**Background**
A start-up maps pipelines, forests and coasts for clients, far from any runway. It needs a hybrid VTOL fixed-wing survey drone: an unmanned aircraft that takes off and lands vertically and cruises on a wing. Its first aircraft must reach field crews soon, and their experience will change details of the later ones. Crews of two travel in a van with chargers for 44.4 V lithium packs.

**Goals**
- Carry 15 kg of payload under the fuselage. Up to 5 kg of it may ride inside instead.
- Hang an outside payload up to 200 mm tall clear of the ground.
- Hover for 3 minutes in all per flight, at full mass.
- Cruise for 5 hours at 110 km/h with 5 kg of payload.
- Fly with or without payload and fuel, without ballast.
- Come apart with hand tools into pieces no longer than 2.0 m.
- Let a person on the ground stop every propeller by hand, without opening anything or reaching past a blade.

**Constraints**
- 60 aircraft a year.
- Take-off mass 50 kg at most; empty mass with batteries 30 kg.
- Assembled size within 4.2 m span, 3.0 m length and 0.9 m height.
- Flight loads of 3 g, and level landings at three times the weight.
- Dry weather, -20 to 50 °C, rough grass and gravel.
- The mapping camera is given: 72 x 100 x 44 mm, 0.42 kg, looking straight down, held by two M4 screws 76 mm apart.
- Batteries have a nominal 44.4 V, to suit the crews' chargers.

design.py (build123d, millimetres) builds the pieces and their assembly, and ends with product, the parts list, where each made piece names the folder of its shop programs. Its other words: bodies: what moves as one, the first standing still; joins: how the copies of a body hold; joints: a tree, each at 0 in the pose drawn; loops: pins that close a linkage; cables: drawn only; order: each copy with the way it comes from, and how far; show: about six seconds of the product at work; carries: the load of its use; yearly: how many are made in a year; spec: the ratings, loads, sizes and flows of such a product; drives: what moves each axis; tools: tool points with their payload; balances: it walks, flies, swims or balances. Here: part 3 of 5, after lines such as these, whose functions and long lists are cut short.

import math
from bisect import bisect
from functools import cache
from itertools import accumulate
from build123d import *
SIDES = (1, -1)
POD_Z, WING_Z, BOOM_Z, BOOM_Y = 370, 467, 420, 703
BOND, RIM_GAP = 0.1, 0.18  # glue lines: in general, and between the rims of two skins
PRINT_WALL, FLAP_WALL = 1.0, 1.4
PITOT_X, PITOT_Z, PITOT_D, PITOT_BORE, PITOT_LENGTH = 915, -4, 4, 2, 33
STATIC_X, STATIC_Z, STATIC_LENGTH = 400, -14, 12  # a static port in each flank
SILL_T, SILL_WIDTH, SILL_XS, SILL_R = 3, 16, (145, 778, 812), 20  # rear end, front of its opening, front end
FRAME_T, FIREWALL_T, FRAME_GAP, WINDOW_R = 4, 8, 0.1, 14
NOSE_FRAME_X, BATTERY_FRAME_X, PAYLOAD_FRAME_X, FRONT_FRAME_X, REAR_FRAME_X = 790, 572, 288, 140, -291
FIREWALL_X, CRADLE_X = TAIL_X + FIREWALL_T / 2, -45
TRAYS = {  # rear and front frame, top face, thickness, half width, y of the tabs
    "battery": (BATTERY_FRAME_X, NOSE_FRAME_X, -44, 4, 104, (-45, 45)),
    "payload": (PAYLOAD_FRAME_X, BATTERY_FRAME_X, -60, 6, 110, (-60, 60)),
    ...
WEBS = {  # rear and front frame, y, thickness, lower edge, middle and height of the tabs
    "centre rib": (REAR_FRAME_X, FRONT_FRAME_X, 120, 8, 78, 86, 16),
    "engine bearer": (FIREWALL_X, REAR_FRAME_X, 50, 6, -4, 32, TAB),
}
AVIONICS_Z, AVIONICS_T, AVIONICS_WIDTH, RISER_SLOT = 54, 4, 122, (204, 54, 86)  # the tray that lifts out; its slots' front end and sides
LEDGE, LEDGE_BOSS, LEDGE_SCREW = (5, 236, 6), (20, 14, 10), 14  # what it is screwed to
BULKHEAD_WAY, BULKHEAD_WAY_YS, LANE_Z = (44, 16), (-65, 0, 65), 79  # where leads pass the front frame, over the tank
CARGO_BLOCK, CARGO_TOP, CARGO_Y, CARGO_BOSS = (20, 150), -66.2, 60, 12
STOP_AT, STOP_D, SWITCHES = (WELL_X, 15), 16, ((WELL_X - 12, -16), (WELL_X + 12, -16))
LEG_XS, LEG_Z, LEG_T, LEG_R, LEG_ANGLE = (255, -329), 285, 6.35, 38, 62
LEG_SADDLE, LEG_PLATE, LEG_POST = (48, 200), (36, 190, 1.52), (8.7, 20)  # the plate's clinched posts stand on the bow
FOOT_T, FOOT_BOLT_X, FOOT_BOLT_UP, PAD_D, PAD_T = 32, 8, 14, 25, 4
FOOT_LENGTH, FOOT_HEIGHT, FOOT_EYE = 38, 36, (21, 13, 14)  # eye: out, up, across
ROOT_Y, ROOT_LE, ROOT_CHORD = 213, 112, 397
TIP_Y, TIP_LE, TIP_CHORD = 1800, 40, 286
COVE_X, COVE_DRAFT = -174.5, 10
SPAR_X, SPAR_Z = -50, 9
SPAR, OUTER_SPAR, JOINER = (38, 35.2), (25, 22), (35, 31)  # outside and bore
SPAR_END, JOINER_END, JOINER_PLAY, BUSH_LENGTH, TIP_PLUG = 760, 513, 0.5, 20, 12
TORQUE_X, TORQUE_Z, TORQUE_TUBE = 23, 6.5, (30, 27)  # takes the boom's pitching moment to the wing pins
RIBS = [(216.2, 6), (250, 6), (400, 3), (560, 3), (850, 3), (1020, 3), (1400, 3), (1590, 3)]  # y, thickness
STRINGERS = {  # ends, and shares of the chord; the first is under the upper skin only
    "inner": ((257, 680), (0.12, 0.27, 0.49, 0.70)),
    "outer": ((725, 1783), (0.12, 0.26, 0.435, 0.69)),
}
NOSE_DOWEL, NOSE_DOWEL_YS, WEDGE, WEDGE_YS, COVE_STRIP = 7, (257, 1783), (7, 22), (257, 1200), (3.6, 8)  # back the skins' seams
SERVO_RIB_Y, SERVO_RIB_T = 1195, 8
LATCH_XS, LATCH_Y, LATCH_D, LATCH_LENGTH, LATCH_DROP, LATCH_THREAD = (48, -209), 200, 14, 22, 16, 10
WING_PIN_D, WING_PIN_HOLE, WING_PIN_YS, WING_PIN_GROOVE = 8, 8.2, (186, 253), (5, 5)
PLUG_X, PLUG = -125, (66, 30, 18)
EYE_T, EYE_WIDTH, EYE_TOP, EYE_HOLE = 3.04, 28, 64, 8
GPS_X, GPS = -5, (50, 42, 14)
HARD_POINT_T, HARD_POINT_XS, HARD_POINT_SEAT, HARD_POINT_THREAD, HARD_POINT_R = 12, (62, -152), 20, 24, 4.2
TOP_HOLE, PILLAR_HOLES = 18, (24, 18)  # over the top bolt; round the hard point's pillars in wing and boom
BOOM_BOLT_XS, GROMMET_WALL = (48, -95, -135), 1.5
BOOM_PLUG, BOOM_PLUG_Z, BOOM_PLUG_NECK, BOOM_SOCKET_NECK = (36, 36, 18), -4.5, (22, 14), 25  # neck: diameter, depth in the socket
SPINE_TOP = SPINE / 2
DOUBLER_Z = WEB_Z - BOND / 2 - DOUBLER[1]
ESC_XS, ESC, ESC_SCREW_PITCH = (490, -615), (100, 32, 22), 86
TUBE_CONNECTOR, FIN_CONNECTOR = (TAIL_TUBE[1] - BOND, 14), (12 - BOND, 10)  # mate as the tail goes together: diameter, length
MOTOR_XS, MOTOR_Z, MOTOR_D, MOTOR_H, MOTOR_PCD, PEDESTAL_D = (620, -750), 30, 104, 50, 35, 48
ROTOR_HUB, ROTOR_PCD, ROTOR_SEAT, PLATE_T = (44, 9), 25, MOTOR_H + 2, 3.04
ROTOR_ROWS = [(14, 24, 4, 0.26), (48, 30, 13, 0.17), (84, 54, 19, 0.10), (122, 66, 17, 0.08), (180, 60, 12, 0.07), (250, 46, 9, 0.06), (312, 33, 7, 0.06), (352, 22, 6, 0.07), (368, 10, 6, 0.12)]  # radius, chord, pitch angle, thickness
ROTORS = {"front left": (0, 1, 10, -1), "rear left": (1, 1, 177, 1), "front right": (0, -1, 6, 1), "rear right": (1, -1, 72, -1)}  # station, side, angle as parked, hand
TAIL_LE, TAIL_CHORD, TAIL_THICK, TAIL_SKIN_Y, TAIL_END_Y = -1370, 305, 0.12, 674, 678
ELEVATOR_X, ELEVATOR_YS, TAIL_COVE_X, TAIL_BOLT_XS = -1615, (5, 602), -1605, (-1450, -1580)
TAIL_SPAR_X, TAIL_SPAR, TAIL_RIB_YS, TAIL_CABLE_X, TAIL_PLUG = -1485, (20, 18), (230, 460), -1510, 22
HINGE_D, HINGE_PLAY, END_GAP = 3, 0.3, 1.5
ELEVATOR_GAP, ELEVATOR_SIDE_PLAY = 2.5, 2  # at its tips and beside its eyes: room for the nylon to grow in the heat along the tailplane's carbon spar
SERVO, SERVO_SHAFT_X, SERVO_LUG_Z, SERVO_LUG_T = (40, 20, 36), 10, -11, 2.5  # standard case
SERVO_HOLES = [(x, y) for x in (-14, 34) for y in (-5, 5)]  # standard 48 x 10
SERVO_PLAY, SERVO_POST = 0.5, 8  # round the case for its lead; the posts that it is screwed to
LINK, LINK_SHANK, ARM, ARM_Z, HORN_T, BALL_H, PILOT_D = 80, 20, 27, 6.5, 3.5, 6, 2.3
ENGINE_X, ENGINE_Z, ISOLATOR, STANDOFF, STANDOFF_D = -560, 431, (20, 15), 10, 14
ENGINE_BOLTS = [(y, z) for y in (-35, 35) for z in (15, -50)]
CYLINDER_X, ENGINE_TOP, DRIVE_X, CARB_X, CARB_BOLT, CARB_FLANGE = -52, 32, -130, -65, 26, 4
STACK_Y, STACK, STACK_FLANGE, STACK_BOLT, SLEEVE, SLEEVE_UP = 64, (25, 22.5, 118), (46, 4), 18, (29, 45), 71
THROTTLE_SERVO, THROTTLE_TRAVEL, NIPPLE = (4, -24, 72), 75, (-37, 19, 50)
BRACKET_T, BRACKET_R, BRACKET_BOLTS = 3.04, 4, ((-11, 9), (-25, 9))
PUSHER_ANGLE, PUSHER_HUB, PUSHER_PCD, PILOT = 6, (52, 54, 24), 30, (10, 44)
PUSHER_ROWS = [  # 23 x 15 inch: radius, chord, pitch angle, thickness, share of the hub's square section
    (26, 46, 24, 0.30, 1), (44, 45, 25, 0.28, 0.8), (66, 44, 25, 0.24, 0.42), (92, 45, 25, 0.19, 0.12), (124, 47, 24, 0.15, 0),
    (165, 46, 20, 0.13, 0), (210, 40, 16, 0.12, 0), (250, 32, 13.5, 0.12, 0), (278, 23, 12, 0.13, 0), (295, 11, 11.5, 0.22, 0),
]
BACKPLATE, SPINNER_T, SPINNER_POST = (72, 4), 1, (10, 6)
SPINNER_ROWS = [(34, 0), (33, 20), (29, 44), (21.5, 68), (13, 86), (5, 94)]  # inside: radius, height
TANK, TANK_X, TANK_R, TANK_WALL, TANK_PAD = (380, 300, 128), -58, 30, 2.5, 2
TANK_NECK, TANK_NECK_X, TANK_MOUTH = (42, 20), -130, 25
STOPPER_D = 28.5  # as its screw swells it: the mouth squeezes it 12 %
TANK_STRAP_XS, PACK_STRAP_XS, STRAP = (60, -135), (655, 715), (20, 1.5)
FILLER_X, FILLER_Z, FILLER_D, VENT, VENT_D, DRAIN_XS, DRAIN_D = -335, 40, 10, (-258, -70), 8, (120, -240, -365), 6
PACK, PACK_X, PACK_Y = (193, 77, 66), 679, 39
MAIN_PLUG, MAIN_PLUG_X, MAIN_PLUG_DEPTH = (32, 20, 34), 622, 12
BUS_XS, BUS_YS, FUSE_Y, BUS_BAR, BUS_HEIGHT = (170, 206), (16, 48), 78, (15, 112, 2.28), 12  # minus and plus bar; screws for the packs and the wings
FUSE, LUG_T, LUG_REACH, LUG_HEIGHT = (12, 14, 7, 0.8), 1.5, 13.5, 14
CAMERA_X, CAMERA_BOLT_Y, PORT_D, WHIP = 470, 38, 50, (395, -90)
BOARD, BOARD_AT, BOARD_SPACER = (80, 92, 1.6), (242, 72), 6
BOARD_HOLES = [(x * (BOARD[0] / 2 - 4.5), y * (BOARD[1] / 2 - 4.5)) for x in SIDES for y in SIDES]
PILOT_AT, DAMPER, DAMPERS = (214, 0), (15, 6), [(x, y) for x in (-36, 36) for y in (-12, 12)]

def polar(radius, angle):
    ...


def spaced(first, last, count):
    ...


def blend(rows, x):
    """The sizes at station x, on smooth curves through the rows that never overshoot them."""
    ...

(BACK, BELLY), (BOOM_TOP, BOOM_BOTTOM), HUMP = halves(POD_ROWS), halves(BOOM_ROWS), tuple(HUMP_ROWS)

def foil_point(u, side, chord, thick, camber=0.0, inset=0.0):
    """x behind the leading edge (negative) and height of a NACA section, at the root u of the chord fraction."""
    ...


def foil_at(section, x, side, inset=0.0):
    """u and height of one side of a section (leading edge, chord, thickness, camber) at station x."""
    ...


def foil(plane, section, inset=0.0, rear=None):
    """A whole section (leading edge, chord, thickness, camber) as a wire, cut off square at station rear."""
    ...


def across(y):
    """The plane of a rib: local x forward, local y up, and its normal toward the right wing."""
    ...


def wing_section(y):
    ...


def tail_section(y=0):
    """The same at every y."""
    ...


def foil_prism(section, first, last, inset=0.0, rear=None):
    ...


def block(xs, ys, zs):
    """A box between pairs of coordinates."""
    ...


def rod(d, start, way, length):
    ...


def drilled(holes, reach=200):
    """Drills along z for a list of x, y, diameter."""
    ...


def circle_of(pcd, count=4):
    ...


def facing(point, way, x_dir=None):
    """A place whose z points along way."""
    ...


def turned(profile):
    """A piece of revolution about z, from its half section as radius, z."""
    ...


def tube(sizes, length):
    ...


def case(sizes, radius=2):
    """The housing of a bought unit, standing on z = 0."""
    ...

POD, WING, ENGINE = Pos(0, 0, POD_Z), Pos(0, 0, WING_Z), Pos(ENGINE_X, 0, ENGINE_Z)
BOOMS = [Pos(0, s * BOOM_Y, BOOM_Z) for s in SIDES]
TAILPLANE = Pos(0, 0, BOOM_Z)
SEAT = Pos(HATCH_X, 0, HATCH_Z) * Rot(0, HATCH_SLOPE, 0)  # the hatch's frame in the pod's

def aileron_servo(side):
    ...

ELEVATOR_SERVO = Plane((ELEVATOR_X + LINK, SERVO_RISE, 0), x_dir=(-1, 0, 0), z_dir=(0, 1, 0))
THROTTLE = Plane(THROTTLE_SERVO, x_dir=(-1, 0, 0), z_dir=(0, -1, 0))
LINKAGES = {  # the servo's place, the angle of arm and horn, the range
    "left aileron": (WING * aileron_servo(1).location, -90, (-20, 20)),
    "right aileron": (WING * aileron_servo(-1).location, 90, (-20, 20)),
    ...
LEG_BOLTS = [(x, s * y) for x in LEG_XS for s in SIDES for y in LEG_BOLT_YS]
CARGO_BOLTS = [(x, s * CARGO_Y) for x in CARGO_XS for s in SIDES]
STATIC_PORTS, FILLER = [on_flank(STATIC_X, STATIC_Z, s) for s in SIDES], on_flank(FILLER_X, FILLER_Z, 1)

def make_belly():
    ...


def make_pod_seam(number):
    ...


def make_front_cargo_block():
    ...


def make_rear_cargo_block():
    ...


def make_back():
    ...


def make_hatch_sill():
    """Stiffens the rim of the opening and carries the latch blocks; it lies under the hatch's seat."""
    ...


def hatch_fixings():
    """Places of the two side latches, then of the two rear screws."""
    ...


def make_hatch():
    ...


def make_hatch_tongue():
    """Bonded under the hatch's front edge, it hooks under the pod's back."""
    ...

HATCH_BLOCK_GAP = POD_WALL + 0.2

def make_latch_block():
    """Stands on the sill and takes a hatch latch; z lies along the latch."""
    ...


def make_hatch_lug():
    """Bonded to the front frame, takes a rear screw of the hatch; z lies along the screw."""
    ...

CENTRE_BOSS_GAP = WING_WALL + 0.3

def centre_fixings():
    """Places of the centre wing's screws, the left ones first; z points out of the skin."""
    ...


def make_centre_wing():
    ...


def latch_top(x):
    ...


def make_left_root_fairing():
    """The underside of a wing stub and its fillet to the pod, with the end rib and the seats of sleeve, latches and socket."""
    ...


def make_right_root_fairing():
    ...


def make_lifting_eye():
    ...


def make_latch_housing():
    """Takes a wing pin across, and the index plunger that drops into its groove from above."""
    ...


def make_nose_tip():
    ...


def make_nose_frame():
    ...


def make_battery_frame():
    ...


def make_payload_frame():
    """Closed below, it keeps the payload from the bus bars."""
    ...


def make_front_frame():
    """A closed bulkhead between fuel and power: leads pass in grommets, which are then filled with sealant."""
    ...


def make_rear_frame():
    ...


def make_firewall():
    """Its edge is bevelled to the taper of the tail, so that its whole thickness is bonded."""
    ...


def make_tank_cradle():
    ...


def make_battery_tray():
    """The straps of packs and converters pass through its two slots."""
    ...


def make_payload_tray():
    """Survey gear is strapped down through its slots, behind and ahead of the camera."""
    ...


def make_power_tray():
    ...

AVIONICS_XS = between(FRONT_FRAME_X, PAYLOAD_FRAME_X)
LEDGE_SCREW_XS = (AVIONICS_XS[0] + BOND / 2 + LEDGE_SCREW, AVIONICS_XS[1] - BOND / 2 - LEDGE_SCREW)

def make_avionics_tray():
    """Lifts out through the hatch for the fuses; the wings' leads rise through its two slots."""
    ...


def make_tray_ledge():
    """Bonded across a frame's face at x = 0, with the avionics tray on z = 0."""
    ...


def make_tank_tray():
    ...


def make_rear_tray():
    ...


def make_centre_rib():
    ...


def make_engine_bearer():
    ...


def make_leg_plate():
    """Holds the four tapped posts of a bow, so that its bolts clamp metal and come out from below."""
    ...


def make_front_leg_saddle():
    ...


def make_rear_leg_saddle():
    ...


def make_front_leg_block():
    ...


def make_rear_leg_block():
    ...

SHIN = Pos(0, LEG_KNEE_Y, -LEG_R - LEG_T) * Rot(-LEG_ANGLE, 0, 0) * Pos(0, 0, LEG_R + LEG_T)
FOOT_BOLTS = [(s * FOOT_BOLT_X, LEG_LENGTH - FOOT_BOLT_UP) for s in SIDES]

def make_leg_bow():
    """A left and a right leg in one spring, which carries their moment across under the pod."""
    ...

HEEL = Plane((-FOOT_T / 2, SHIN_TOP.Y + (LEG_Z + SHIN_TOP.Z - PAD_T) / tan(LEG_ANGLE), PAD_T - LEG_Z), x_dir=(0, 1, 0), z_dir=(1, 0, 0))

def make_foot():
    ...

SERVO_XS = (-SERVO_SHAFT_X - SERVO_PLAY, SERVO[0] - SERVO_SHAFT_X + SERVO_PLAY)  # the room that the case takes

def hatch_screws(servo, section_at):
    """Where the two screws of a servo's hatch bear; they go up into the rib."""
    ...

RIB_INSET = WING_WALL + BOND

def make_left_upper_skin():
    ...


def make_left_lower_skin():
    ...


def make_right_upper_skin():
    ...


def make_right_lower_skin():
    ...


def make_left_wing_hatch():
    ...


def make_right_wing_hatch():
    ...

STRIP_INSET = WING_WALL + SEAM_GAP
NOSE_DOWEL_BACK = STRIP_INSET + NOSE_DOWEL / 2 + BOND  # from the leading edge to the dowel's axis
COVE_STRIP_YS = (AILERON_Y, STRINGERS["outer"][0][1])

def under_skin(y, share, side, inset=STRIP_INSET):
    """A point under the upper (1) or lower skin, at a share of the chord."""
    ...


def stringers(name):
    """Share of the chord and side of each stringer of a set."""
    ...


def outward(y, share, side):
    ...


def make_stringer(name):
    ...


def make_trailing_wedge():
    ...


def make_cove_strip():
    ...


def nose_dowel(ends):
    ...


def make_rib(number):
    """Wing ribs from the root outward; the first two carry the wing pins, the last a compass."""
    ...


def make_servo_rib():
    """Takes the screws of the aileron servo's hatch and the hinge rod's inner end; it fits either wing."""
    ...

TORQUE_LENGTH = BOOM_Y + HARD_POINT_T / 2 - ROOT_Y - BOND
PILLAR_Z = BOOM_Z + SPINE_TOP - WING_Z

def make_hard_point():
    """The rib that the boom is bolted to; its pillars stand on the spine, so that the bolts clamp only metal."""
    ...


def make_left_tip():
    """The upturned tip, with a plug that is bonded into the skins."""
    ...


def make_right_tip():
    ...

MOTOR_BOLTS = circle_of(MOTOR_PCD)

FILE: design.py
@cache
def make_tail_cap():
    """Ends the tailplane on either side: inserts for the fin's screws, the spar's seat, the outer bearing of the elevator's rod."""
    plug, flange, end, fixed = TAIL_SKIN_Y - TAIL_PLUG, TAIL_SKIN_Y + BOND, TAIL_END_Y - BOND / 2, ELEVATOR_YS[1] + ELEVATOR_GAP
    with BuildPart() as rooms:
        add(foil_prism(tail_section(), fixed + 2, end + 1, PRINT_WALL, TAIL_LE - TAIL_CHORD + 14))
        add([block((TAIL_COVE_X - 2, TAIL_LE), (0, BOOM_Y), (-30, 30)), rod(9, (ELEVATOR_X, fixed, 0), (0, 1, 0), 20)], mode=Mode.SUBTRACT)
        add(foil_prism(tail_section(), plug - 1, TAIL_SKIN_Y, RIB_INSET + 1.5, TAIL_COVE_X + 3))
        add([*(block((x - 6, x + 6), (0, BOOM_Y), (-30, 30)) for x in TAIL_BOLT_XS), block((TAIL_SPAR_X - 12, TAIL_SPAR_X + 12), (0, BOOM_Y), (-30, 30))], mode=Mode.SUBTRACT)
    with BuildPart() as piece:
        add(foil_prism(tail_section(), fixed, end))
        add(block((TAIL_COVE_X - BOND, TAIL_LE + 1), (0, flange), (-30, 30)), mode=Mode.SUBTRACT)
        add(foil_prism(tail_section(), plug, flange + 1, RIB_INSET, TAIL_COVE_X - 1))
        add(rooms.part, mode=Mode.SUBTRACT)
        add([
            rod(TAIL_SPAR[0] + BOND, (TAIL_SPAR_X, plug, 0), (0, 1, 0), TAIL_PLUG),
            rod(HINGE_D + 0.1, (ELEVATOR_X, fixed, 0), (0, 1, 0), 25),
            rod(FIN_CONNECTOR[0] + BOND, (TAIL_CABLE_X, TAIL_SKIN_Y - 1, 0), (0, 1, 0), 10),
            *(rod(6, (x, end, 0), (0, -1, 0), 13) for x in TAIL_BOLT_XS),
        ], mode=Mode.SUBTRACT)
    return piece.part


# ======================================================================== Pusher and engine fittings
def pusher_section(row):
    """Back, trailing edge, face and leading edge of a blade as rows of points; x runs along the blade, z aft."""
    radius, chord, angle, thick, square = row
    _, width, height = PUSHER_HUB
    steps = spaced(0.16, 1, 9)

    def point(u, side):
        x, z = foil_point(u, side, chord, thick, 0.02)
        ahead, aft, _ = Vector(x + 0.48 * chord, -z).rotate(Axis.Z, -angle)
        share = (u * u - steps[0] ** 2) / (1 - steps[0] ** 2)
        block_ = (width / 2, 0) if u == 0 else (width * (0.5 - share), -side * height / 2)
        return Vector(radius, ahead + (block_[0] - ahead) * square, height / 2 + aft + (block_[1] - aft) * square)

    back, face = ([point(u, side) for u in steps] for side in (1, -1))
    return back, [back[-1], (back[-1] + face[-1]) / 2, face[-1]], face[::-1], [face[0], point(0, 1), back[0]]


def make_pusher():
    length, width, height = PUSHER_HUB
    blade = Solid.make_loft([Wire([Edge.make_spline(points, parameters=spaced(0, 1, len(points))) for points in pusher_section(row)]) for row in PUSHER_ROWS])
    with BuildPart() as piece:
        add(block((-length / 2, length / 2), (-width / 2, width / 2), (0, height)))
        with PolarLocations(0, 2):
            add(blade)
        add(drilled([(0, 0, PILOT[0] + 0.1), *((x, y, 5.5) for x, y in circle_of(PUSHER_PCD))]), mode=Mode.SUBTRACT)
    return piece.part


def backplate_profile():
    """Spreads the pusher screws' force, and centres the spinner on its step."""
    r, t, step = BACKPLATE[0] / 2, BACKPLATE[1], SPINNER_ROWS[0][0] - 0.2
    return [(PILOT[0] / 2 + 0.05, 0), (r, 0), (r, t / 2), (step, t / 2), (step, t - 0.5), (step - 0.5, t), (PILOT[0] / 2 + 0.05, t)]


def make_backplate():
    with BuildPart() as piece:
        add(turned(backplate_profile()))
        add(drilled([(x, y, 5.5) for x, y in circle_of(PUSHER_PCD)]), mode=Mode.SUBTRACT)
    return piece.part


def spinner_line(out=0.0):
    """Points of the spinner's flank from its rim to its flat tip, out from the inside."""
    flank = Edge.make_spline([Vector(row) for row in SPINNER_ROWS], [Vector(0, 1), Vector(-1, 0)])
    return [tuple(flank @ u + (flank % u).cross(Vector(0, 0, out)))[:2] for u in (1 - (1 - k) ** 1.5 for k in spaced(0, 1, 41))]


def make_spinner():
    inner, outer = spinner_line(), spinner_line(SPINNER_T)
    with BuildPart() as piece:
        with BuildSketch(Plane.XZ):
            with BuildLine():
                Spline(*inner)
                Spline(*outer)
                Line(inner[0], outer[0])
                Polyline(outer[-1], (2.75, outer[-1][1]), (2.75, inner[-1][1]), inner[-1])
            make_face()
        revolve(axis=Axis.Z)
    return piece.part


SPINNER_SEAT = PUSHER_HUB[2] + BACKPLATE[1] / 2
SPINNER_POST_LENGTH = SPINNER_SEAT + SPINNER_ROWS[-1][1] - PILOT[1]


def make_spinner_post():
    """Carries the spinner screw's force down to the crankshaft."""
    return tube(SPINNER_POST, SPINNER_POST_LENGTH)


@cache
def make_exhaust_stack():
    (d, bore, length), (flange, t) = STACK, STACK_FLANGE
    with BuildPart() as piece:
        add(turned([(bore / 2, 0), (flange / 2, 0), (flange / 2, t), (d / 2, t), (d / 2, length), (bore / 2, length)]))
        add(drilled([(s * STACK_BOLT, 0, 4.5) for s in SIDES]), mode=Mode.SUBTRACT)
    return piece.part


@cache
def make_exhaust_sleeve():
    return tube((SLEEVE[0], STACK[0] - 0.6), SLEEVE[1])  # stretched onto the stack


@cache
def make_engine_standoff():
    r = STANDOFF_D / 2
    return turned([(2.75, 0), (r - 0.5, 0), (r, 0.5), (r, STANDOFF - 0.5), (r - 0.5, STANDOFF), (2.75, STANDOFF)])


# The throttle servo's bracket, in the engine's frame: a foot on the crankcase and an upright under the servo's lugs.
BRACKET_Y, BRACKET_FOOT, BRACKET_TOP = THROTTLE_SERVO[1] - SERVO_LUG_Z, 16, THROTTLE_SERVO[2] + 15
BRACKET_XS = (THROTTLE_SERVO[0] - 39, THROTTLE_SERVO[0] + 19)
BRACKET_TAPS = [THROTTLE.from_local_coords((x, y, SERVO_LUG_Z)) for x, y in SERVO_HOLES]


def make_throttle_bracket():
    outer = BRACKET_R + BRACKET_T
    with BuildPart() as piece:
        add(block(BRACKET_XS, (BRACKET_Y + outer, BRACKET_FOOT), (ENGINE_TOP, ENGINE_TOP + BRACKET_T)))
        revolve(piece.faces().sort_by(Axis.Y)[0], Axis((0, BRACKET_Y + outer, ENGINE_TOP + outer), (-1, 0, 0)), 90)
        add(block(BRACKET_XS, (BRACKET_Y, BRACKET_Y + BRACKET_T), (ENGINE_TOP + outer, BRACKET_TOP)))
        window = [block(SERVO_XS, [s * (SERVO[1] / 2 + SERVO_PLAY) for s in SIDES], (-50, 10)), *drilled([(x, y, 3) for x, y in SERVO_HOLES], 50)]
        add([*(THROTTLE.location * cutter for cutter in window), *drilled([(x, y, 4.5) for x, y in BRACKET_BOLTS], 40)], mode=Mode.SUBTRACT)
    return piece.part


# ======================================================================== Tank and electrics
def tank_body(inset=0.0):
    """The tank about its middle, drafted both ways from the parting, with its neck on top."""
    length, width, height = (size - 2 * inset for size in TANK)
    neck, top = TANK_NECK[0] / 2 - inset, TANK[2] / 2 + TANK_NECK[1] - inset
    with BuildPart() as spout:
        with BuildSketch():
            Circle(neck + 12)
        extrude(amount=height / 2)
        with BuildSketch(Plane.XY.offset(height / 2)):
            Circle(neck + 1)
        extrude(amount=top - height / 2, taper=3)
        fillet(spout.edges().filter_by_position(Axis.Z, height / 2, height / 2).sort_by(SortBy.LENGTH)[0], 6 + inset)
        fillet(spout.edges().group_by(Axis.Z)[-1], 6 - inset)
    with BuildPart() as body:
        with BuildSketch():
            RectangleRounded(length, width, TANK_R + 10 - inset)
        extrude(amount=height / 2, taper=1.2)
        fillet(body.edges().group_by(Axis.Z)[-1], TANK_R - inset)
        mirror(about=Plane.XY)
        with Locations((TANK_NECK_X, 0, 0)):
            add(spout.part)
    return body.part


def make_tank():
    """Holds 12 litres, with air above them."""
    with BuildPart() as piece:
        add(tank_body())
        add(tank_body(TANK_WALL), mode=Mode.SUBTRACT)
        add(rod(TANK_MOUTH, (TANK_NECK_X, 0, TANK[2] / 2), (0, 0, 1), 40), mode=Mode.SUBTRACT)
    return piece.part


def make_tank_pad():
    with BuildPart() as piece:
        with BuildSketch():
            RectangleRounded(TANK[0] - 2 * TANK_R, TANK[1] - 2 * TANK_R, 10)
        extrude(amount=TANK_PAD)
    return piece.part


BAR_YS = [s * y for s in SIDES for y in BUS_YS]
BAR_TOP = BUS_HEIGHT + BUS_BAR[2]
BUS_SCREWS = [  # x, y, the height that its lug or fuse lies on, the way that its lug points
    *((BUS_XS[0], s * y, BAR_TOP, turn) for s in SIDES for y, turn in zip(BUS_YS, (180, 90 * s))),
    *((BUS_XS[1], s * y, z, turn) for s in SIDES for y, z, turn in ((BUS_YS[0], BAR_TOP, 0), (BUS_YS[1], BAR_TOP, None), (FUSE_Y, BAR_TOP + FUSE[3], 180))),
]


def insert_top(y):
    """A bar lies on its inserts; a fuse's outer end lies on a post as high as the bar."""
    return BAR_TOP if abs(y) == FUSE_Y else BUS_HEIGHT

def make_bus_block():
    """Holds the two bus bars apart, with a barrier between them, and the posts of the wings' fuses."""
    middle, upright = sum(BUS_XS) / 2, (Align.CENTER, Align.CENTER, Align.MIN)
    with BuildPart() as piece:
        with Locations((middle, 0, 0)):
            Box(BUS_XS[1] - BUS_XS[0] + BUS_BAR[0], 2 * FUSE_Y + BUS_BAR[0], 2, align=upright)
            Box(2, BUS_BAR[1], BUS_HEIGHT + 18, align=upright)
        add([rod(BUS_BAR[0] - 1, (x, y, 0), (0, 0, 1), insert_top(y)) for x, y, *_ in BUS_SCREWS])
        add([rod(7, (x, y, 1), (0, 0, 1), 20) for x, y, *_ in BUS_SCREWS], mode=Mode.SUBTRACT)
    return piece.part


@cache
def make_bus_bar():
    with BuildPart() as piece:
        with BuildSketch():
            RectangleRounded(*BUS_BAR[:2], 3)
            with Locations([(0, y) for y in BAR_YS]):
                Circle(3.3, mode=Mode.SUBTRACT)
        extrude(amount=BUS_BAR[2])
    return piece.part


def make_servo_board():
    """Feeds each of the six servos through a fuse of its own, makes the spare 5 V, and fans out the signals."""
    with BuildPart() as piece:
        with BuildSketch():
            Rectangle(*BOARD[:2])
            with Locations(BOARD_HOLES):
                Circle(1.6, mode=Mode.SUBTRACT)
        extrude(amount=BOARD[2])
    return piece.part


# ======================================================================== Bought units, drawn to their outside sizes
@cache
def make_motor_stator():
    with BuildPart() as piece:
        add(turned([(6.05, 0), (MOTOR_D / 2 - 6, 0), (MOTOR_D / 2 - 1, 4), (MOTOR_D / 2 - 1, 9), (22, 9), (22, 41), (6.05, 41)]))
        with BuildSketch(Plane.XY.offset(13)):
            Circle(30)
            with PolarLocations(36, 24):
                Rectangle(16, 6)  # wound teeth
            Circle(20, mode=Mode.SUBTRACT)
        extrude(amount=26)
        add([rod(4, (x, y, 0), (0, 0, 1), 10) for x, y in MOTOR_BOLTS], mode=Mode.SUBTRACT)
    return piece.part


@cache
def make_motor_bell():
    r, pilot = MOTOR_D / 2, PILOT[0] / 2 - 0.02
    with BuildPart() as piece:
        add(turned([(0, 1), (6, 1), (6, 41.1), (12, 41.1), (12, 42), (20, 42), (24, 45), (45, 45), (45, 10), (r, 10), (r, 16), (r - 0.6, 16), (r - 0.6, 40), (r, 40), (r, MOTOR_H - 2),
                    (r - 2, MOTOR_H), (21, MOTOR_H), (20, ROTOR_SEAT), (pilot, ROTOR_SEAT), (pilot, ROTOR_SEAT + ROTOR_HUB[1] + PLATE_T), (0, ROTOR_SEAT + ROTOR_HUB[1] + PLATE_T)]))
        with BuildSketch(Plane.XY.offset(44)):
            with PolarLocations(35, 8):
                SlotOverall(20, 13, rotation=90)  # cooling vents
        extrude(amount=8, mode=Mode.SUBTRACT)
        add([rod(4, (x, y, ROTOR_SEAT), (0, 0, -1), 9.5) for x, y in circle_of(ROTOR_PCD)], mode=Mode.SUBTRACT)
    return piece.part


@cache
def make_ccw_rotor():
    def section(radius, chord, angle, thick):
        return foil(Plane((radius, 0, ROTOR_HUB[1] / 2), x_dir=(0, *polar(1, angle)), z_dir=(1, 0, 0)), (0.42 * chord, chord, thick, 0.025))

    blade = Solid.make_loft([section(*row) for row in ROTOR_ROWS])
    with BuildPart() as piece:
        Cylinder(ROTOR_HUB[0] / 2, ROTOR_HUB[1], align=(Align.CENTER, Align.CENTER, Align.MIN))
        with PolarLocations(0, 2):
            add(blade)
        add(drilled([(0, 0, PILOT[0]), *((x, y, 4.2) for x, y in circle_of(ROTOR_PCD))]), mode=Mode.SUBTRACT)
    return piece.part


@cache
def make_cw_rotor():
    return mirror(make_ccw_rotor(), Plane.XZ)


@cache
def make_speed_controller():
    """Its heat sink lies on z = 0, against the spine."""
    with BuildPart() as piece:
        add(case(ESC, 3))
        add(drilled([(s * ESC_SCREW_PITCH / 2, 0, 3.3) for s in SIDES]), mode=Mode.SUBTRACT)
    return piece.part


ENGINE_THREADS = [*((5, (0, y, z), (-1, 0, 0), 9) for y, z in ENGINE_BOLTS),
                  *((4, (x, y, ENGINE_TOP), (0, 0, -1), 10) for x, y in (*((CYLINDER_X + e * STACK_BOLT, s * STACK_Y) for s in SIDES for e in SIDES),
                                                                        *((CARB_X + e * CARB_BOLT, 0) for e in SIDES), *BRACKET_BOLTS))]


def make_engine():
    """An air-cooled opposed twin: mounting plate, crankcase, finned cylinders with their exhaust pads, plug caps."""
    with BuildPart() as piece:
        with BuildSketch(Plane.YZ):
            with Locations((0, sum(z for _, z in ENGINE_BOLTS) / 4)):
                RectangleRounded(86, 81, 8)
        extrude(amount=-9)
        with BuildSketch():
            Polygon((0, 0), (0, 30), (-92, 30), (-112, 19), (DRIVE_X + 10.5, 18), (DRIVE_X + 10.5, 0), align=None)
        revolve(axis=Axis.X)
        add(block((-97, -3), (-16, 16), (0, ENGINE_TOP)))
        add(rod(42, (CYLINDER_X, -112, 0), (0, 1, 0), 224))
        for y in spaced(38, 108, 11):
            with BuildSketch(*(Plane.XZ.offset(s * y - 1) for s in SIDES)):
                with Locations((CYLINDER_X, 0)):
                    RectangleRounded(62, 58, 14)
            extrude(amount=2)
        for s in SIDES:
            add(block((CYLINDER_X - 24, CYLINDER_X + 24), (s * (STACK_Y - 15), s * (STACK_Y + 15)), (10, ENGINE_TOP)))
            add([rod(17, (CYLINDER_X, s * 110, 0), (0, s, 0), 24), rod(11, (CYLINDER_X, s * 126, 0), (1, 0, 0), 22)])
            add(rod(STACK[1], (CYLINDER_X, s * STACK_Y, ENGINE_TOP - 12), (0, 0, 1), 12), mode=Mode.SUBTRACT)
        add([rod(17.1, (DRIVE_X, 0, 0), (1, 0, 0), 70), rod(18, (CARB_X, 0, ENGINE_TOP - 12), (0, 0, 1), 12)], mode=Mode.SUBTRACT)
        add([rod(*hole) for hole in ENGINE_THREADS], mode=Mode.SUBTRACT)
    return piece.part


def make_crankshaft():
    """z points aft from the pusher's seat."""
    r, length = PILOT[0] / 2, PILOT[1]
    with BuildPart() as piece:
        add(turned([(0, -69.5), (8.5, -69.5), (8.5, -10), (25, -10), (25, 0), (r, 0), (r, length), (2.5, length), (2.5, length - 14), (0, length - 14)]))
        add([rod(5, (x, y, 0), (0, 0, -1), 10) for x, y in circle_of(PUSHER_PCD)], mode=Mode.SUBTRACT)
    return piece.part


def make_carburettor():
    """In the engine's frame."""
    shaft = THROTTLE.from_local_coords((LINK, 0, 0))
    with BuildPart() as piece:
        add(block((CARB_X - CARB_BOLT - 5, CARB_X + CARB_BOLT + 3.5), (-14, 14), (ENGINE_TOP, ENGINE_TOP + CARB_FLANGE)))
        add(block((CARB_X - 18, CARB_X + 18), (-22, 22), (ENGINE_TOP + CARB_FLANGE, ENGINE_TOP + 48)))
        with Locations((CARB_X, 0, ENGINE_TOP + 48)):
            add(case((40, 64, 10), 8))
        add(rod(4, NIPPLE, (-1, 0, 0), 12))  # fuel nipple
        add([rod(6.1, shaft, (0, 1, 0), 40), *drilled([(CARB_X, 0, 12), *((CARB_X + s * CARB_BOLT, 0, 4.5) for s in SIDES)])], mode=Mode.SUBTRACT)
    return piece.part


def lever(hub):
    """An arm along x with an eye, under the linkage's plane."""
    with BuildPart() as piece:
        with BuildSketch(Plane.XY.offset(ARM_Z)):
            Circle(hub)
            Polygon((0, -hub + 1), (ARM, -3.5), (ARM, 3.5), (0, hub - 1), align=None)
            with Locations((ARM, 0)):
                Circle(3.5)
                Circle(1.55, mode=Mode.SUBTRACT)
        extrude(amount=-HORN_T)
    return piece.part


def make_throttle_lever():
    with BuildPart() as piece:
        add(lever(5.5))
        add(rod(6, (0, 0, -5), (0, 0, 1), 10))
    return piece.part


@cache
def make_servo_case():
    rear, front = -SERVO_SHAFT_X, SERVO[0] - SERVO_SHAFT_X
    with BuildPart() as piece:
        with Locations(((rear + front) / 2, 0, -SERVO[2])):
            add(case(SERVO, 1.5))
        add(block((rear - 7, front + 7), (-9, 9), (SERVO_LUG_Z, SERVO_LUG_Z + SERVO_LUG_T)))
        add([rod(6.05, (0, 0, -8), (0, 0, 1), 9), *(rod(3.2, (x, y, SERVO_LUG_Z), (0, 0, 1), SERVO_LUG_T) for x, y in SERVO_HOLES)], mode=Mode.SUBTRACT)
    return piece.part


@cache
def make_servo_output():
    return turned([(0, -7.9), (3, -7.9), (3, 4.5), (1.5, 4.5), (1.5, -2), (0, -2)])  # 25-tooth spline, 6 across


@cache
def make_servo_arm():
    with BuildPart() as piece:
        add(lever(6))
        add(rod(10, (0, 0, 1), (0, 0, 1), 3))
        add([rod(6, (0, 0, 0), (0, 0, 1), 4.5), *drilled([(0, 0, 3.2)])], mode=Mode.SUBTRACT)
    return piece.part


@cache
def make_link_ball():
    return turned([(1.52, 0), (3.2, 0), (3.2, 0.9), (2.8, 0.9), (2.8, BALL_H - 0.9), (3.2, BALL_H - 0.9), (3.2, BALL_H), (1.52, BALL_H)])


@cache
def make_ball_link():
    with BuildPart() as piece:
        Cylinder(4.5, 4)
        add(rod(4, (3, 0, 0), (1, 0, 0), 4))
        add(rod(5.4, (6, 0, 0), (1, 0, 0), LINK_SHANK - 6))
        add([*drilled([(0, 0, 5.68)]), rod(3, (9, 0, 0), (1, 0, 0), 11)], mode=Mode.SUBTRACT)
    return piece.part


@cache
def make_plunger_body():
    """An index plunger's M8 body, with its hexagon on z = 0."""
    with BuildPart() as piece:
        add(turned([(2.03, -8), (4, -8), (4, 12), (2.03, 12)]))
        with BuildSketch():
            RegularPolygon(5, 6, major_radius=False)
            Circle(3, mode=Mode.SUBTRACT)
        extrude(amount=5)
    return piece.part


@cache
def make_plunger_pin():
    """Sprung down into the wing pin's groove, and lifted by its knob."""
    tip = WING_PIN_GROOVE[0] / 2 + 0.1 - LATCH_DROP
    return turned([(0, tip), (2, tip), (2, 12), (4, 12), (6.5, 14), (6.5, 22), (5, 24), (0, 24)])


@cache
def wing_connector(shroud):
    """Its face lies on z = 0 and its back at -z; the plug's shroud stands out into the socket."""
    with BuildPart() as piece:
        Box(PLUG[0], PLUG[2], PLUG[1], align=(Align.CENTER, Align.CENTER, Align.MAX))
        with BuildSketch():
            SlotOverall(*(size - (6 if shroud else 5.6) for size in (PLUG[0], PLUG[2])))
        extrude(amount=9) if shroud else extrude(amount=-9, mode=Mode.SUBTRACT)
    return piece.part


@cache
def make_boom_plug():
    """Its housing stands on z = 0 in the wing, and its neck hangs down into the boom's socket."""
    d, depth = BOOM_PLUG_NECK
    with BuildPart() as piece:
        add(case(BOOM_PLUG))
        add(turned([(0, 0), (d / 2, 0), (d / 2, PILLAR_Z - BOOM_PLUG_Z - depth + 1), (d / 2 - 1, PILLAR_Z - BOOM_PLUG_Z - depth), (0, PILLAR_Z - BOOM_PLUG_Z - depth)]))
    return piece.part


@cache
def make_boom_socket():
    """Its housing lies on z = 0 under the doubler, and its neck rises through the spine's top at -z."""
    (d, depth), rise = BOOM_PLUG_NECK, SPINE_TOP - DOUBLER_Z + BOND / 2
    with BuildPart() as piece:
        add([case(BOOM_PLUG), rod(BOOM_SOCKET_NECK - BOND, (0, 0, 0), (0, 0, -1), rise)])
        add(rod(d + 0.3, (0, 0, -rise), (0, 0, 1), depth + 0.5), mode=Mode.SUBTRACT)
    return piece.part


@cache
def round_connector(sizes, pins):
    """Its face lies on z = 0 and its back at -z; the shroud of the half with the pins stands out into the other."""
    r, length = sizes[0] / 2, sizes[1]
    shroud, reach = (0.6 * r, 6) if pins else (0.6 * r + 0.15, -6.2)
    return turned([(0, -length), (r, -length), (r, 0), (shroud, 0), (shroud, reach), (0, reach)])


@cache
def make_blanking_plug():
    r = TOP_HOLE / 2
    return turned([(0, -3), (r + 0.15, -3), (r + 0.15, 0), (r + 1.5, 0), (r + 1, 0.6), (0, 1)])


@cache
def make_isolator():
    """Rubber buffer: a tapped insert at z = 0, a stud beyond its other end."""
    r, h = ISOLATOR[0] / 2, ISOLATOR[1]
    return turned([(2.5, 0), (r, 0), (r, h), (2.5, h), (2.5, h + STANDOFF + 8), (0, h + STANDOFF + 8), (0, 7.5), (2.5, 7.5)])


@cache
def make_thumb_screw():
    with BuildPart() as piece:
        add(turned([(0, -12), (2, -12), (2, 0), (6, 0), (6, 1.5), (3.5, 4), (0, 4)]))
        with BuildSketch(Plane.XZ):
            with Locations((0, 7)):
                SlotOverall(20, 8)
        extrude(amount=1.2, both=True)
    return piece.part


def strap(corners, radius=0):
    """A closed strap round an outline, given by its corners."""
    with BuildPart() as piece:
        with BuildSketch() as outline:
            Polygon(*corners, align=None)
            if radius:
                fillet(outline.vertices().group_by(Axis.Y)[-1], radius)
            held = outline.sketch
            offset(amount=STRAP[1])
            add(held, mode=Mode.SUBTRACT)
        extrude(amount=STRAP[0] / 2, both=True)
    return piece.part


@cache
def make_tank_strap():
    _, _, z, thick, width, _ = TRAYS["tank"]
    half = [(width, z - thick), (TANK[1] / 2, z + 18), (TANK[1] / 2, z + TANK_PAD + TANK[2])]
    return strap([(s * y, z) for s in SIDES for y, z in half[::s]], TANK_R - 1)


@cache
def pack_strap(width, height, *upper):
    """Round the tray and what stands on it. Upper: half the width and the top of what lies above that."""
    _, _, z, thick, *_ = TRAYS["battery"]
    half = [(width / 2, -thick), (width / 2, height), *upper]
    return strap([(s * y, z + up) for s in SIDES for y, up in half[::s]])


@cache
def make_lift_pack():
    """With its socket let into the top."""
    with BuildPart() as piece:
        add(case(PACK, 4))
        with Locations((MAIN_PLUG_X - PACK_X, 0, PACK[2] - MAIN_PLUG_DEPTH)):
            add(case(MAIN_PLUG, 6), mode=Mode.SUBTRACT)
    return piece.part


STOPPER_TUBES, STOPPER_REACH = circle_of(13, 3), (15, -20)


def make_tank_stopper():
    """A rubber bung that a screw swells between two plates, with three brass tubes: filler, feed and vent."""
    r, inner = STOPPER_D / 2, TANK_MOUTH / 2 - 1
    with BuildPart() as piece:
        add(turned([(0, -13.5), (inner, -13.5), (inner, -12), (r, -6), (r, 0), (r + 2, 0), (r + 2, 4.5), (2.75, 4.5), (2.75, 7.5), (0, 7.5)]))
        add([rod(4, (x, y, STOPPER_REACH[1]), (0, 0, 1), STOPPER_REACH[0] - STOPPER_REACH[1]) for x, y in STOPPER_TUBES])
        add(drilled([(x, y, 3) for x, y in STOPPER_TUBES]), mode=Mode.SUBTRACT)
    return piece.part


def make_fuel_filter():
    """Lies in its clip on z = 0, along x."""
    with BuildPart() as piece:
        add([rod(14, (-16, 0, 9), (1, 0, 0), 32), rod(4, (-25, 0, 9), (1, 0, 0), 50), block((-8, 8), (-6, 6), (0, 6))])
        add(rod(3, (-25, 0, 9), (1, 0, 0), 50), mode=Mode.SUBTRACT)
    return piece.part


def make_filler_valve():
    """It shuts by itself when the pump's nozzle is drawn out."""
    r = FILLER_D / 2
    return turned([(1.5, -20), (2, -20), (2, -10), (r, -10), (r, 0), (8, 0), (8, 1), (6, 2), (0, 2), (0, -5), (1.5, -5)])


@cache
def make_static_port():
    return turned([(0.5, -STATIC_LENGTH), (PITOT_D / 2, -STATIC_LENGTH), (PITOT_D / 2, 0), (5, 0), (4, 0.5), (0.5, 0.5)])


def make_flight_controller():
    with BuildPart() as piece:
        add(case((94, 44, 17), 4))
        with Locations((0, 0, 16)):
            add(case((38, 38, 17), 4))
    return piece.part


@cache
def grommet(width, height, thick):
    """Lines a hole in a wall that lies on z = 0, with a lip on either face."""
    with BuildPart() as piece:
        for z, lip, length in ((-GROMMET_WALL, 2, GROMMET_WALL), (0, 0, thick), (thick, 2, GROMMET_WALL)):
            with BuildSketch(Plane.XY.offset(z)):
                for grown, mode in ((lip, Mode.ADD), (-GROMMET_WALL, Mode.SUBTRACT)):
                    if width == height:
                        Circle(height / 2 + grown, mode=mode)
                    else:
                        RectangleRounded(width + 2 * grown, height + 2 * grown, height / 2 - 1 + grown, mode=mode)
            extrude(amount=length)
    return piece.part


@cache
def make_damper():
    return turned([(0, 0), (DAMPER[0] / 2, 0), (DAMPER[0] / 2, DAMPER[1]), (0, DAMPER[1])])


@cache
def make_board_spacer():
    return tube((6, 3.2), BOARD_SPACER)


def make_camera():
    with BuildPart() as piece:
        add(case((72, 100, 44), 6))
        add(rod(PORT_D - 2, (0, 0, 0), (0, 0, -1), 16))
        add([rod(4, (0, s * CAMERA_BOLT_Y, 0), (0, 0, 1), 9) for s in SIDES], mode=Mode.SUBTRACT)
    return piece.part


@cache
def make_wing_fuse():
    """Its tabs lie on z = 0, along y."""
    width, length, height, tab = FUSE
    pitch = FUSE_Y - BUS_YS[1]
    with BuildPart() as piece:
        with BuildSketch():
            RectangleRounded(width, pitch + width, 2)
            with Locations([(0, s * pitch / 2) for s in SIDES]):
                Circle(3.2, mode=Mode.SUBTRACT)
        extrude(amount=tab)
        add(case((width, length, height), 1))
    return piece.part


@cache
def make_ring_lug():
    """Its barrel stands upright beside the screw."""
    with BuildPart() as piece:
        with BuildSketch():
            with Locations((LUG_REACH / 2, 0)):
                SlotOverall(LUG_REACH + 13, 13)
            Circle(3.2, mode=Mode.SUBTRACT)
        extrude(amount=LUG_T)
        add(rod(9, (LUG_REACH, 0, 0), (0, 0, 1), LUG_HEIGHT))
    return piece.part


def make_whip():
    return turned([(0, -82), (0.8, -82), (1.3, -81), (1.8, -30), (3.15, -28), (3.15, 0), (5, 0), (5, 5), (0, 5)])


def make_pitot():
    return tube((PITOT_D, PITOT_BORE), PITOT_LENGTH)


@cache
def make_toggle_switch():
    """Its shoulder lies on z = 0, under the panel."""
    with BuildPart() as piece:
        add([block((-6.5, 6.5), (-4, 4), (-10, 0)), block((-5, 5), (-0.4, 0.4), (-15, -10)), rod(6, (0, 0, 0), (0, 0, 1), 8), rod(3, (0, 0, 8), (0, 0, 1), 10)])
    return piece.part


def make_stop_button():
    """Its bezel lies on z = 0, on the panel's face."""
    r = STOP_D / 2
    return turned([(0, -28), (r - 1, -28), (r - 1, -10), (r, -10), (r, 0), (r + 1.5, 0), (r + 1.5, 5), (5, 5), (5, 9), (12, 9), (12, 13), (9, 16), (0, 17)])


@cache
def panel_nut(d, flats):
    with BuildPart() as piece:
        with BuildSketch():
            RegularPolygon(flats / 2, 6, major_radius=False)
            Circle(d / 2, mode=Mode.SUBTRACT)
        extrude(amount=2)
    return piece.part


# ---- Standard parts
CAP_HEADS = {3: (5.5, 2.5), 4: (7, 3), 5: (8.5, 4), 6: (10, 5)}  # ISO 4762: head, key
BUTTON_HEADS = {3: (5.7, 1.65, 2), 4: (7.6, 2.2, 2.5), 5: (9.5, 2.75, 3), 6: (10.5, 3.3, 4)}  # ISO 7380: head, height, key
PAN_HEADS = {2.2: (4.2, 1.8), 2.9: (5.5, 2.4)}
LOCK_NUTS = {3: (5.5, 2.4, 4), 5: (8, 4.7, 6.2)}  # ISO 10511: flats, hexagon's and whole height
FIREWALL_WASHER = (18, 5.5), 2  # DIN 440 R, for wood
CLINCH_NUTS = {3: (4.2, 6.3, 1.5), 6: (8.7, 11, 4)}  # shank, body, height


def screw(d, length, head, key):
    with BuildPart() as piece:
        add(turned([(0, -length), (0.4 * d, -length), (d / 2, 0.1 * d - length), (d / 2, 0), *head, (0, head[-1][1])]))
        with BuildSketch(Plane.XY.offset(head[-1][1])):
            RegularPolygon(key / 2, 6, major_radius=False)
        extrude(amount=-0.55 * head[-1][1], mode=Mode.SUBTRACT)
    return piece.part


@cache
def make_standard(name):
    """A standard part by its catalogue name."""
    kind, size = name.split()
    d, length = ([float(n) for n in size.lstrip("M").split("x")] + [0])[:2]
    if kind == "ISO4762":
        head, key = CAP_HEADS[d]
        return screw(d, length, [(head / 2, 0), (head / 2, 0.9 * d), (0.45 * head, d)], key)
    if kind == "ISO7380":
        head, height, key = BUTTON_HEADS[d]
        return screw(d, length, [(head / 2, 0), (head / 2, 0.15 * height), (0.42 * head, 0.55 * height), (0.63 * key, height)], key)
    if kind == "TAPPING":
        head, height = PAN_HEADS[d]
        return turned([(0, -length), (0.1 * d, -length), (d / 2, 0.8 * d - length), (d / 2, 0), (head / 2, 0), (head / 2, 0.58 * height), (0.33 * head, height), (0, height)])
    if kind in ("ISO10511", "ISO4032"):
        flats, hexagon, height = LOCK_NUTS[d]
        with BuildPart() as nut:
            if kind == "ISO10511":
                add(turned([(d / 2, 0), (0.47 * flats, 0), (0.47 * flats, height - 0.8), (0.4 * flats, height), (d / 2, height)]))
            with BuildSketch():
                RegularPolygon(flats / 2, 6, major_radius=False)
                Circle(d / 2, mode=Mode.SUBTRACT)
            extrude(amount=hexagon)
        return nut.part
    if kind == "STANDOFF":
        return tube((LEG_POST[0], d), length)
    if kind == "CLINCH":
        shank, body, height = CLINCH_NUTS[d]
        return turned([(d / 2, -0.9), (shank / 2, -0.9), (shank / 2, 0), (body / 2, 0), (body / 2, height), (d / 2, height)])
    return turned({
        "ISO2338": [(0, 0), (0.4 * d, 0), (d / 2, 0.1 * d), (d / 2, length - 0.1 * d), (0.4 * d, length), (0, length)],
        "INSERT": [(d / 2, 0), (d / 2 + 0.5, 0), (d / 2 + 0.5, -length), (d / 2, -length)],
        "ROD": [(0, 0), (d / 2, 0), (d / 2, -length), (0, -length)],
        "FOOT": [(0, 0), (d / 2, 0), (d / 2 - length / 2, -length), (0, -length)],
    }[kind])


# ======================================================================== Where the copies stand
UP, DOWN, FORE, AFT, LEFT, RIGHT = (0, 0, 1), (0, 0, -1), (1, 0, 0), (-1, 0, 0), (0, 1, 0), (0, -1, 0)
OUTBOARD, INBOARD, FLIP = (LEFT, RIGHT), (RIGHT, LEFT), Rot(180, 0, 0)


def as_frame(x, thick=FRAME_T):
    return Plane.YZ.offset(x - thick / 2).location


def as_rib(y, thick):
    return across(y + thick / 2).location


def as_tray(name):
    return POD * Pos(0, 0, TRAYS[name][2] - TRAYS[name][3])


def on_tray(name, x, y=0, rise=0):
    return POD * Pos(x, y, TRAYS[name][2] + rise)


def on_avionics(x, y=0, rise=0):
    return POD * Pos(x, y, AVIONICS_Z + rise)


def webs(name):
    return [POD * as_rib(s * WEBS[name][2], WEBS[name][3]) for s in SIDES]


def ribs(number):
    y, thick = RIBS[number - 1]
    return [WING * as_rib(s * y, thick) for s in SIDES]


def spanwise(datum, x, y, z):
    """A left and a right place whose z points outboard from y."""
    return [datum * facing((x, s * y, z), (0, s, 0), FORE) for s in SIDES]


def spanning(ends, up=UP):
    """The places of a strip between two points of the left wing, and of its twin in the right one."""
    pairs = (sorted((Vector(p.X, s * p.Y, p.Z) for p in ends), key=lambda p: -p.Y) for s in SIDES)
    return [WING * facing(first, last - first, Vector(up).cross(last - first)) for first, last in pairs]


def stringer_places(name):
    """The left and the right copy of each stringer of a set, in turn."""
    ends = STRINGERS[name][0]
    return [place for share, side in stringers(name) for place in spanning([under_skin(y, share, side) for y in ends], outward(sum(ends) / 2, share, side))]


def behind_nose(ends, share, back=0.0):
    """Points of the chord plane at a share of the chord."""
    return [Vector(le - share * chord - back, y, 0) for y, (le, chord, *_) in zip(ends, map(wing_section, ends))]


def linkages(place):
    """One place in each linkage, worked out from the angle of its arm."""
    return [servo * place(angle) for servo, angle, _ in LINKAGES.values()]


def hinge(name):
    return LINKAGES[name][0] * Pos(LINK, 0, 0)


SERVOS = [servo for servo, *_ in LINKAGES.values()]
HATCH_FIXINGS = [POD * SEAT * place.location for place in hatch_fixings()]
LEGS = [Pos(x, 0, LEG_Z) * Rot(0, 0, turn) for x in LEG_XS for turn in (0, 180)]
LATCHES = [WING * Pos(x, s * LATCH_Y, latch_top(x)) for s in SIDES for x in LATCH_XS]
MOTORS = [BOOMS[SIDES.index(side)] * Pos(MOTOR_XS[station], 0, MOTOR_Z) for station, side, *_ in ROTORS.values()]
HUBS = [motor * Rot(0, 0, rotor[2]) for motor, rotor in zip(MOTORS, ROTORS.values())]
PUSHER = ENGINE * facing((DRIVE_X, 0, 0), AFT, (0, *polar(1, PUSHER_ANGLE)))
STACKS = [ENGINE * Pos(CYLINDER_X, s * STACK_Y, ENGINE_TOP) for s in SIDES]
MOUNTS = [ENGINE * facing((STANDOFF + ISOLATOR[1], y, z), AFT) for y, z in ENGINE_BOLTS]
BUS_BOLTS = [on_tray("power", x, y, z) * Rot(0, 0, turn or 0) for x, y, z, turn in BUS_SCREWS]
LUGGED = [turn is not None for *_, turn in BUS_SCREWS]
BOARD_POSTS = [on_avionics(BOARD_AT[0] + x, BOARD_AT[1] + y) for x, y in BOARD_HOLES]
LEDGES = [on_avionics(x + s * BOND / 2, 0, -AVIONICS_T) * Rot(0, 0, 90 - 90 * s) for x, s in zip(AVIONICS_XS, SIDES)]
TANK_Z = TRAYS["tank"][2] + TANK_PAD + TANK[2] / 2
STOPPER = POD * Pos(TANK_X + TANK_NECK_X, 0, TANK_Z + TANK[2] / 2 + TANK_NECK[1])
TURNED = (Rot(0, 0, 0), FLIP)  # a left seam strip, and the same turned over
TOP_SKIN = [Vector(x, 0, foil_at(wing_section(BOOM_Y - TOP_HOLE / 2), x, 1)[1]) for x in (-TOP_HOLE / 2, 0, TOP_HOLE / 2)]
SERVO_HATCH_SCREWS = [*(WING * Pos(at.X, s * at.Y, at.Z) for s in SIDES for at in hatch_screws(aileron_servo(1), wing_section)),
                      *(TAILPLANE * Pos(at) for at in hatch_screws(ELEVATOR_SERVO, tail_section))]
BALL_XS = (0, LINK)  # the arm's ball and the horn's
ROD_START, JAM_NUTS = 11, ((LINK_SHANK, FORE), (LINK - LINK_SHANK, AFT))  # from the middle of the arm's ball

if __name__ == "__main__":
    assembly = Compound(children=[
        POD * make_belly(),  # Belly-1
        POD * make_back(),  # Back-1
        POD * SEAT * make_hatch(),  # Hatch-1
        POD * SEAT * Pos(0, 0, -SILL_T) * make_hatch_sill(),  # Hatch sill-1
        POD * make_hatch_tongue(),  # Hatch tongue-1
        POD * make_nose_tip(),  # Nose tip-1
        POD * facing((PITOT_X, 0, PITOT_Z), FORE) * make_pitot(),  # Pitot tube-1
        *[POD * port.offset(BOND).location * make_static_port() for port in STATIC_PORTS],  # Static port
        *[POD * turn * make_pod_seam(1) for turn in TURNED],  # Rear pod seam
        *[POD * turn * make_pod_seam(2) for turn in TURNED],  # Middle pod seam
        *[POD * turn * make_pod_seam(3) for turn in TURNED],  # Front pod seam
        *[place * make_latch_block() for place in HATCH_FIXINGS[:2]],  # Latch block
        *[place * make_hatch_lug() for place in HATCH_FIXINGS[2:]],  # Hatch lug
        *[place * Pos(0, 0, -HATCH_BLOCK_GAP) * make_standard("INSERT M4x8") for place in HATCH_FIXINGS],  # Hatch insert
        *[place * make_thumb_screw() for place in HATCH_FIXINGS[:2]],  # Thumb screw
        *[place * make_standard("ISO7380 M4x10") for place in HATCH_FIXINGS[2:]],  # Hatch screw
        POD * as_frame(NOSE_FRAME_X) * make_nose_frame(),  # Nose frame-1
        POD * as_frame(BATTERY_FRAME_X) * make_battery_frame(),  # Battery frame-1
        POD * as_frame(PAYLOAD_FRAME_X) * make_payload_frame(),  # Payload frame-1
        POD * as_frame(FRONT_FRAME_X) * make_front_frame(),  # Front frame-1
        POD * as_frame(CRADLE_X) * make_tank_cradle(),  # Tank cradle-1
        POD * as_frame(REAR_FRAME_X) * make_rear_frame(),  # Rear frame-1
        POD * as_frame(FIREWALL_X, FIREWALL_T) * make_firewall(),  # Firewall-1
        as_tray("battery") * make_battery_tray(),  # Battery tray-1
        as_tray("payload") * make_payload_tray(),  # Payload tray-1
        as_tray("power") * make_power_tray(),  # Power tray-1
        on_avionics(0, 0, -AVIONICS_T) * make_avionics_tray(),  # Avionics tray-1
        *[ledge * make_tray_ledge() for ledge in LEDGES],  # Tray ledge
        *[ledge * Pos(LEDGE_SCREW, 0, 0) * make_standard("INSERT M4x8") for ledge in LEDGES],  # Tray insert
        *[on_avionics(x) * make_standard("ISO7380 M4x12") for x in LEDGE_SCREW_XS],  # Tray screw
        as_tray("tank") * make_tank_tray(),  # Tank tray-1
        as_tray("rear") * make_rear_tray(),  # Rear tray-1
        *[place * make_centre_rib() for place in webs("centre rib")],  # Centre rib
        *[place * make_engine_bearer() for place in webs("engine bearer")],  # Engine bearer
        *[POD * Pos(0, y, LANE_Z) * as_frame(FRONT_FRAME_X) * grommet(*BULKHEAD_WAY, FRAME_T) for y in BULKHEAD_WAY_YS],  # Bulkhead grommet
        POD * make_front_cargo_block(),  # Front cargo block-1
        POD * make_rear_cargo_block(),  # Rear cargo block-1
        *[POD * Pos(x, y, CARGO_TOP) * make_standard("INSERT M6x10") for x, y in CARGO_BOLTS],  # Cargo insert

        POD * make_front_leg_saddle(),  # Front leg saddle-1
        POD * make_rear_leg_saddle(),  # Rear leg saddle-1
        POD * make_front_leg_block(),  # Front leg block-1
        POD * make_rear_leg_block(),  # Rear leg block-1
        *[Pos(x, 0, LEG_Z) * make_leg_bow() for x in LEG_XS],  # Leg bow
        *[Pos(x, y, LEG_Z - LEG_T) * FLIP * make_standard("ISO4762 M6x25") for x, y in LEG_BOLTS],  # Leg bolt
        *[Pos(x, 0, LEG_Z + LEG_POST[1] - LEG_PLATE[2]) * make_leg_plate() for x in LEG_XS],  # Leg plate
        *[Pos(x, y, LEG_Z + LEG_POST[1]) * FLIP * make_standard("STANDOFF M6x20") for x, y in LEG_BOLTS],  # Leg post
        *[leg * HEEL.location * make_foot() for leg in LEGS],  # Foot
        *[leg * SHIN * Pos(x, y, -LEG_T) * FLIP * make_standard("ISO4762 M5x16") for leg in LEGS for x, y in FOOT_BOLTS],  # Foot screw
        *[leg * HEEL.location * facing((FOOT_LENGTH / 2, 0, FOOT_T / 2), LEFT) * make_standard(f"FOOT {PAD_D}x{PAD_T}") for leg in LEGS],  # Foot pad

        WING * make_centre_wing(),  # Centre wing-1
        *[WING * place.location * make_standard("ISO7380 M4x10") for place in centre_fixings()],  # Centre screw
        *[WING * place.offset(-CENTRE_BOSS_GAP).location * make_standard("INSERT M4x8") for place in centre_fixings()],  # Centre insert
        WING * make_left_root_fairing(),  # Left root fairing-1
        WING * make_right_root_fairing(),  # Right root fairing-1
        WING * facing((SPAR_X, BOND / 2 - ROOT_Y, SPAR_Z), LEFT) * tube(SPAR, 2 * ROOT_Y - BOND),  # Joiner sleeve-1
        WING * facing((SPAR_X, -JOINER_END, SPAR_Z), LEFT) * tube(JOINER, 2 * JOINER_END),  # Wing joiner-1
        *[WING * as_rib(s * (ROOT_Y - (BOND + EYE_T) / 2), EYE_T) * make_lifting_eye() for s in SIDES],  # Lifting eye
        *[place * make_latch_housing() for place in LATCHES],  # Latch housing
        *[place * make_plunger_body() for place in LATCHES],  # Plunger body
        *[place * make_plunger_pin() for place in LATCHES],  # Plunger pin
        *[place * wing_connector(False) for place in spanwise(WING, PLUG_X, ROOT_Y - BOND / 2, SPAR_Z)],  # Wing socket
        WING * Pos(GPS_X, 0, blend(HUMP, GPS_X)[1] + BOND / 2) * case(GPS, 6),  # Satellite receiver-1

        WING * make_left_upper_skin(),  # Left upper skin-1
        WING * make_left_lower_skin(),  # Left lower skin-1
        WING * make_right_upper_skin(),  # Right upper skin-1

        WING * make_right_lower_skin(),  # Right lower skin-1
        WING * make_left_wing_hatch(),  # Left wing hatch-1
        WING * make_right_wing_hatch(),  # Right wing hatch-1
        *[place * FLIP * make_standard("TAPPING 2.9x13") for place in SERVO_HATCH_SCREWS],  # Servo hatch screw
        WING * make_left_tip(),  # Left tip-1
        WING * make_right_tip(),  # Right tip-1
        *[place * make_rib(1) for place in ribs(1)],  # Root rib
        *[place * make_rib(2) for place in ribs(2)],  # Pin rib
        *[place * make_rib(3) for place in ribs(3)],  # Rib A
        *[place * make_rib(4) for place in ribs(4)],  # Rib B
        *[place * make_rib(5) for place in ribs(5)],  # Rib C
        *[place * make_rib(6) for place in ribs(6)],  # Rib D
        *[place * make_rib(7) for place in ribs(7)],  # Rib E
        *[place * make_rib(8) for place in ribs(8)],  # Rib F
        *[WING * Pos(0, s * SERVO_RIB_Y, 0) * make_servo_rib() for s in SIDES],  # Servo rib
        *[WING * as_rib(s * BOOM_Y, HARD_POINT_T) * make_hard_point() for s in SIDES],  # Hard point
        *[place * tube(SPAR, SPAR_END - ROOT_Y - BOND) for place in spanwise(WING, SPAR_X, ROOT_Y + BOND, SPAR_Z)],  # Inner spar
        *[place * tube(TORQUE_TUBE, TORQUE_LENGTH) for place in spanwise(WING, TORQUE_X, ROOT_Y + BOND, TORQUE_Z)],  # Torque tube
        *[place * make_stringer("inner") for place in stringer_places("inner")],  # Inner stringer
        *[place * make_stringer("outer") for place in stringer_places("outer")],  # Outer stringer
        *[place * nose_dowel(NOSE_DOWEL_YS) for place in spanning(behind_nose(NOSE_DOWEL_YS, 0, NOSE_DOWEL_BACK))],  # Wing dowel
        *[place * make_trailing_wedge() for place in spanning(behind_nose(WEDGE_YS, 1))],  # Trailing wedge
        *[place * make_cove_strip() for place in spanning([Vector(COVE_X + STRIP_INSET, y, 0) for y in COVE_STRIP_YS])],  # Cove strip
        *[place * tube(OUTER_SPAR, TIP_Y - JOINER_END - JOINER_PLAY) for place in spanwise(WING, SPAR_X, JOINER_END + JOINER_PLAY, SPAR_Z)],  # Outer spar
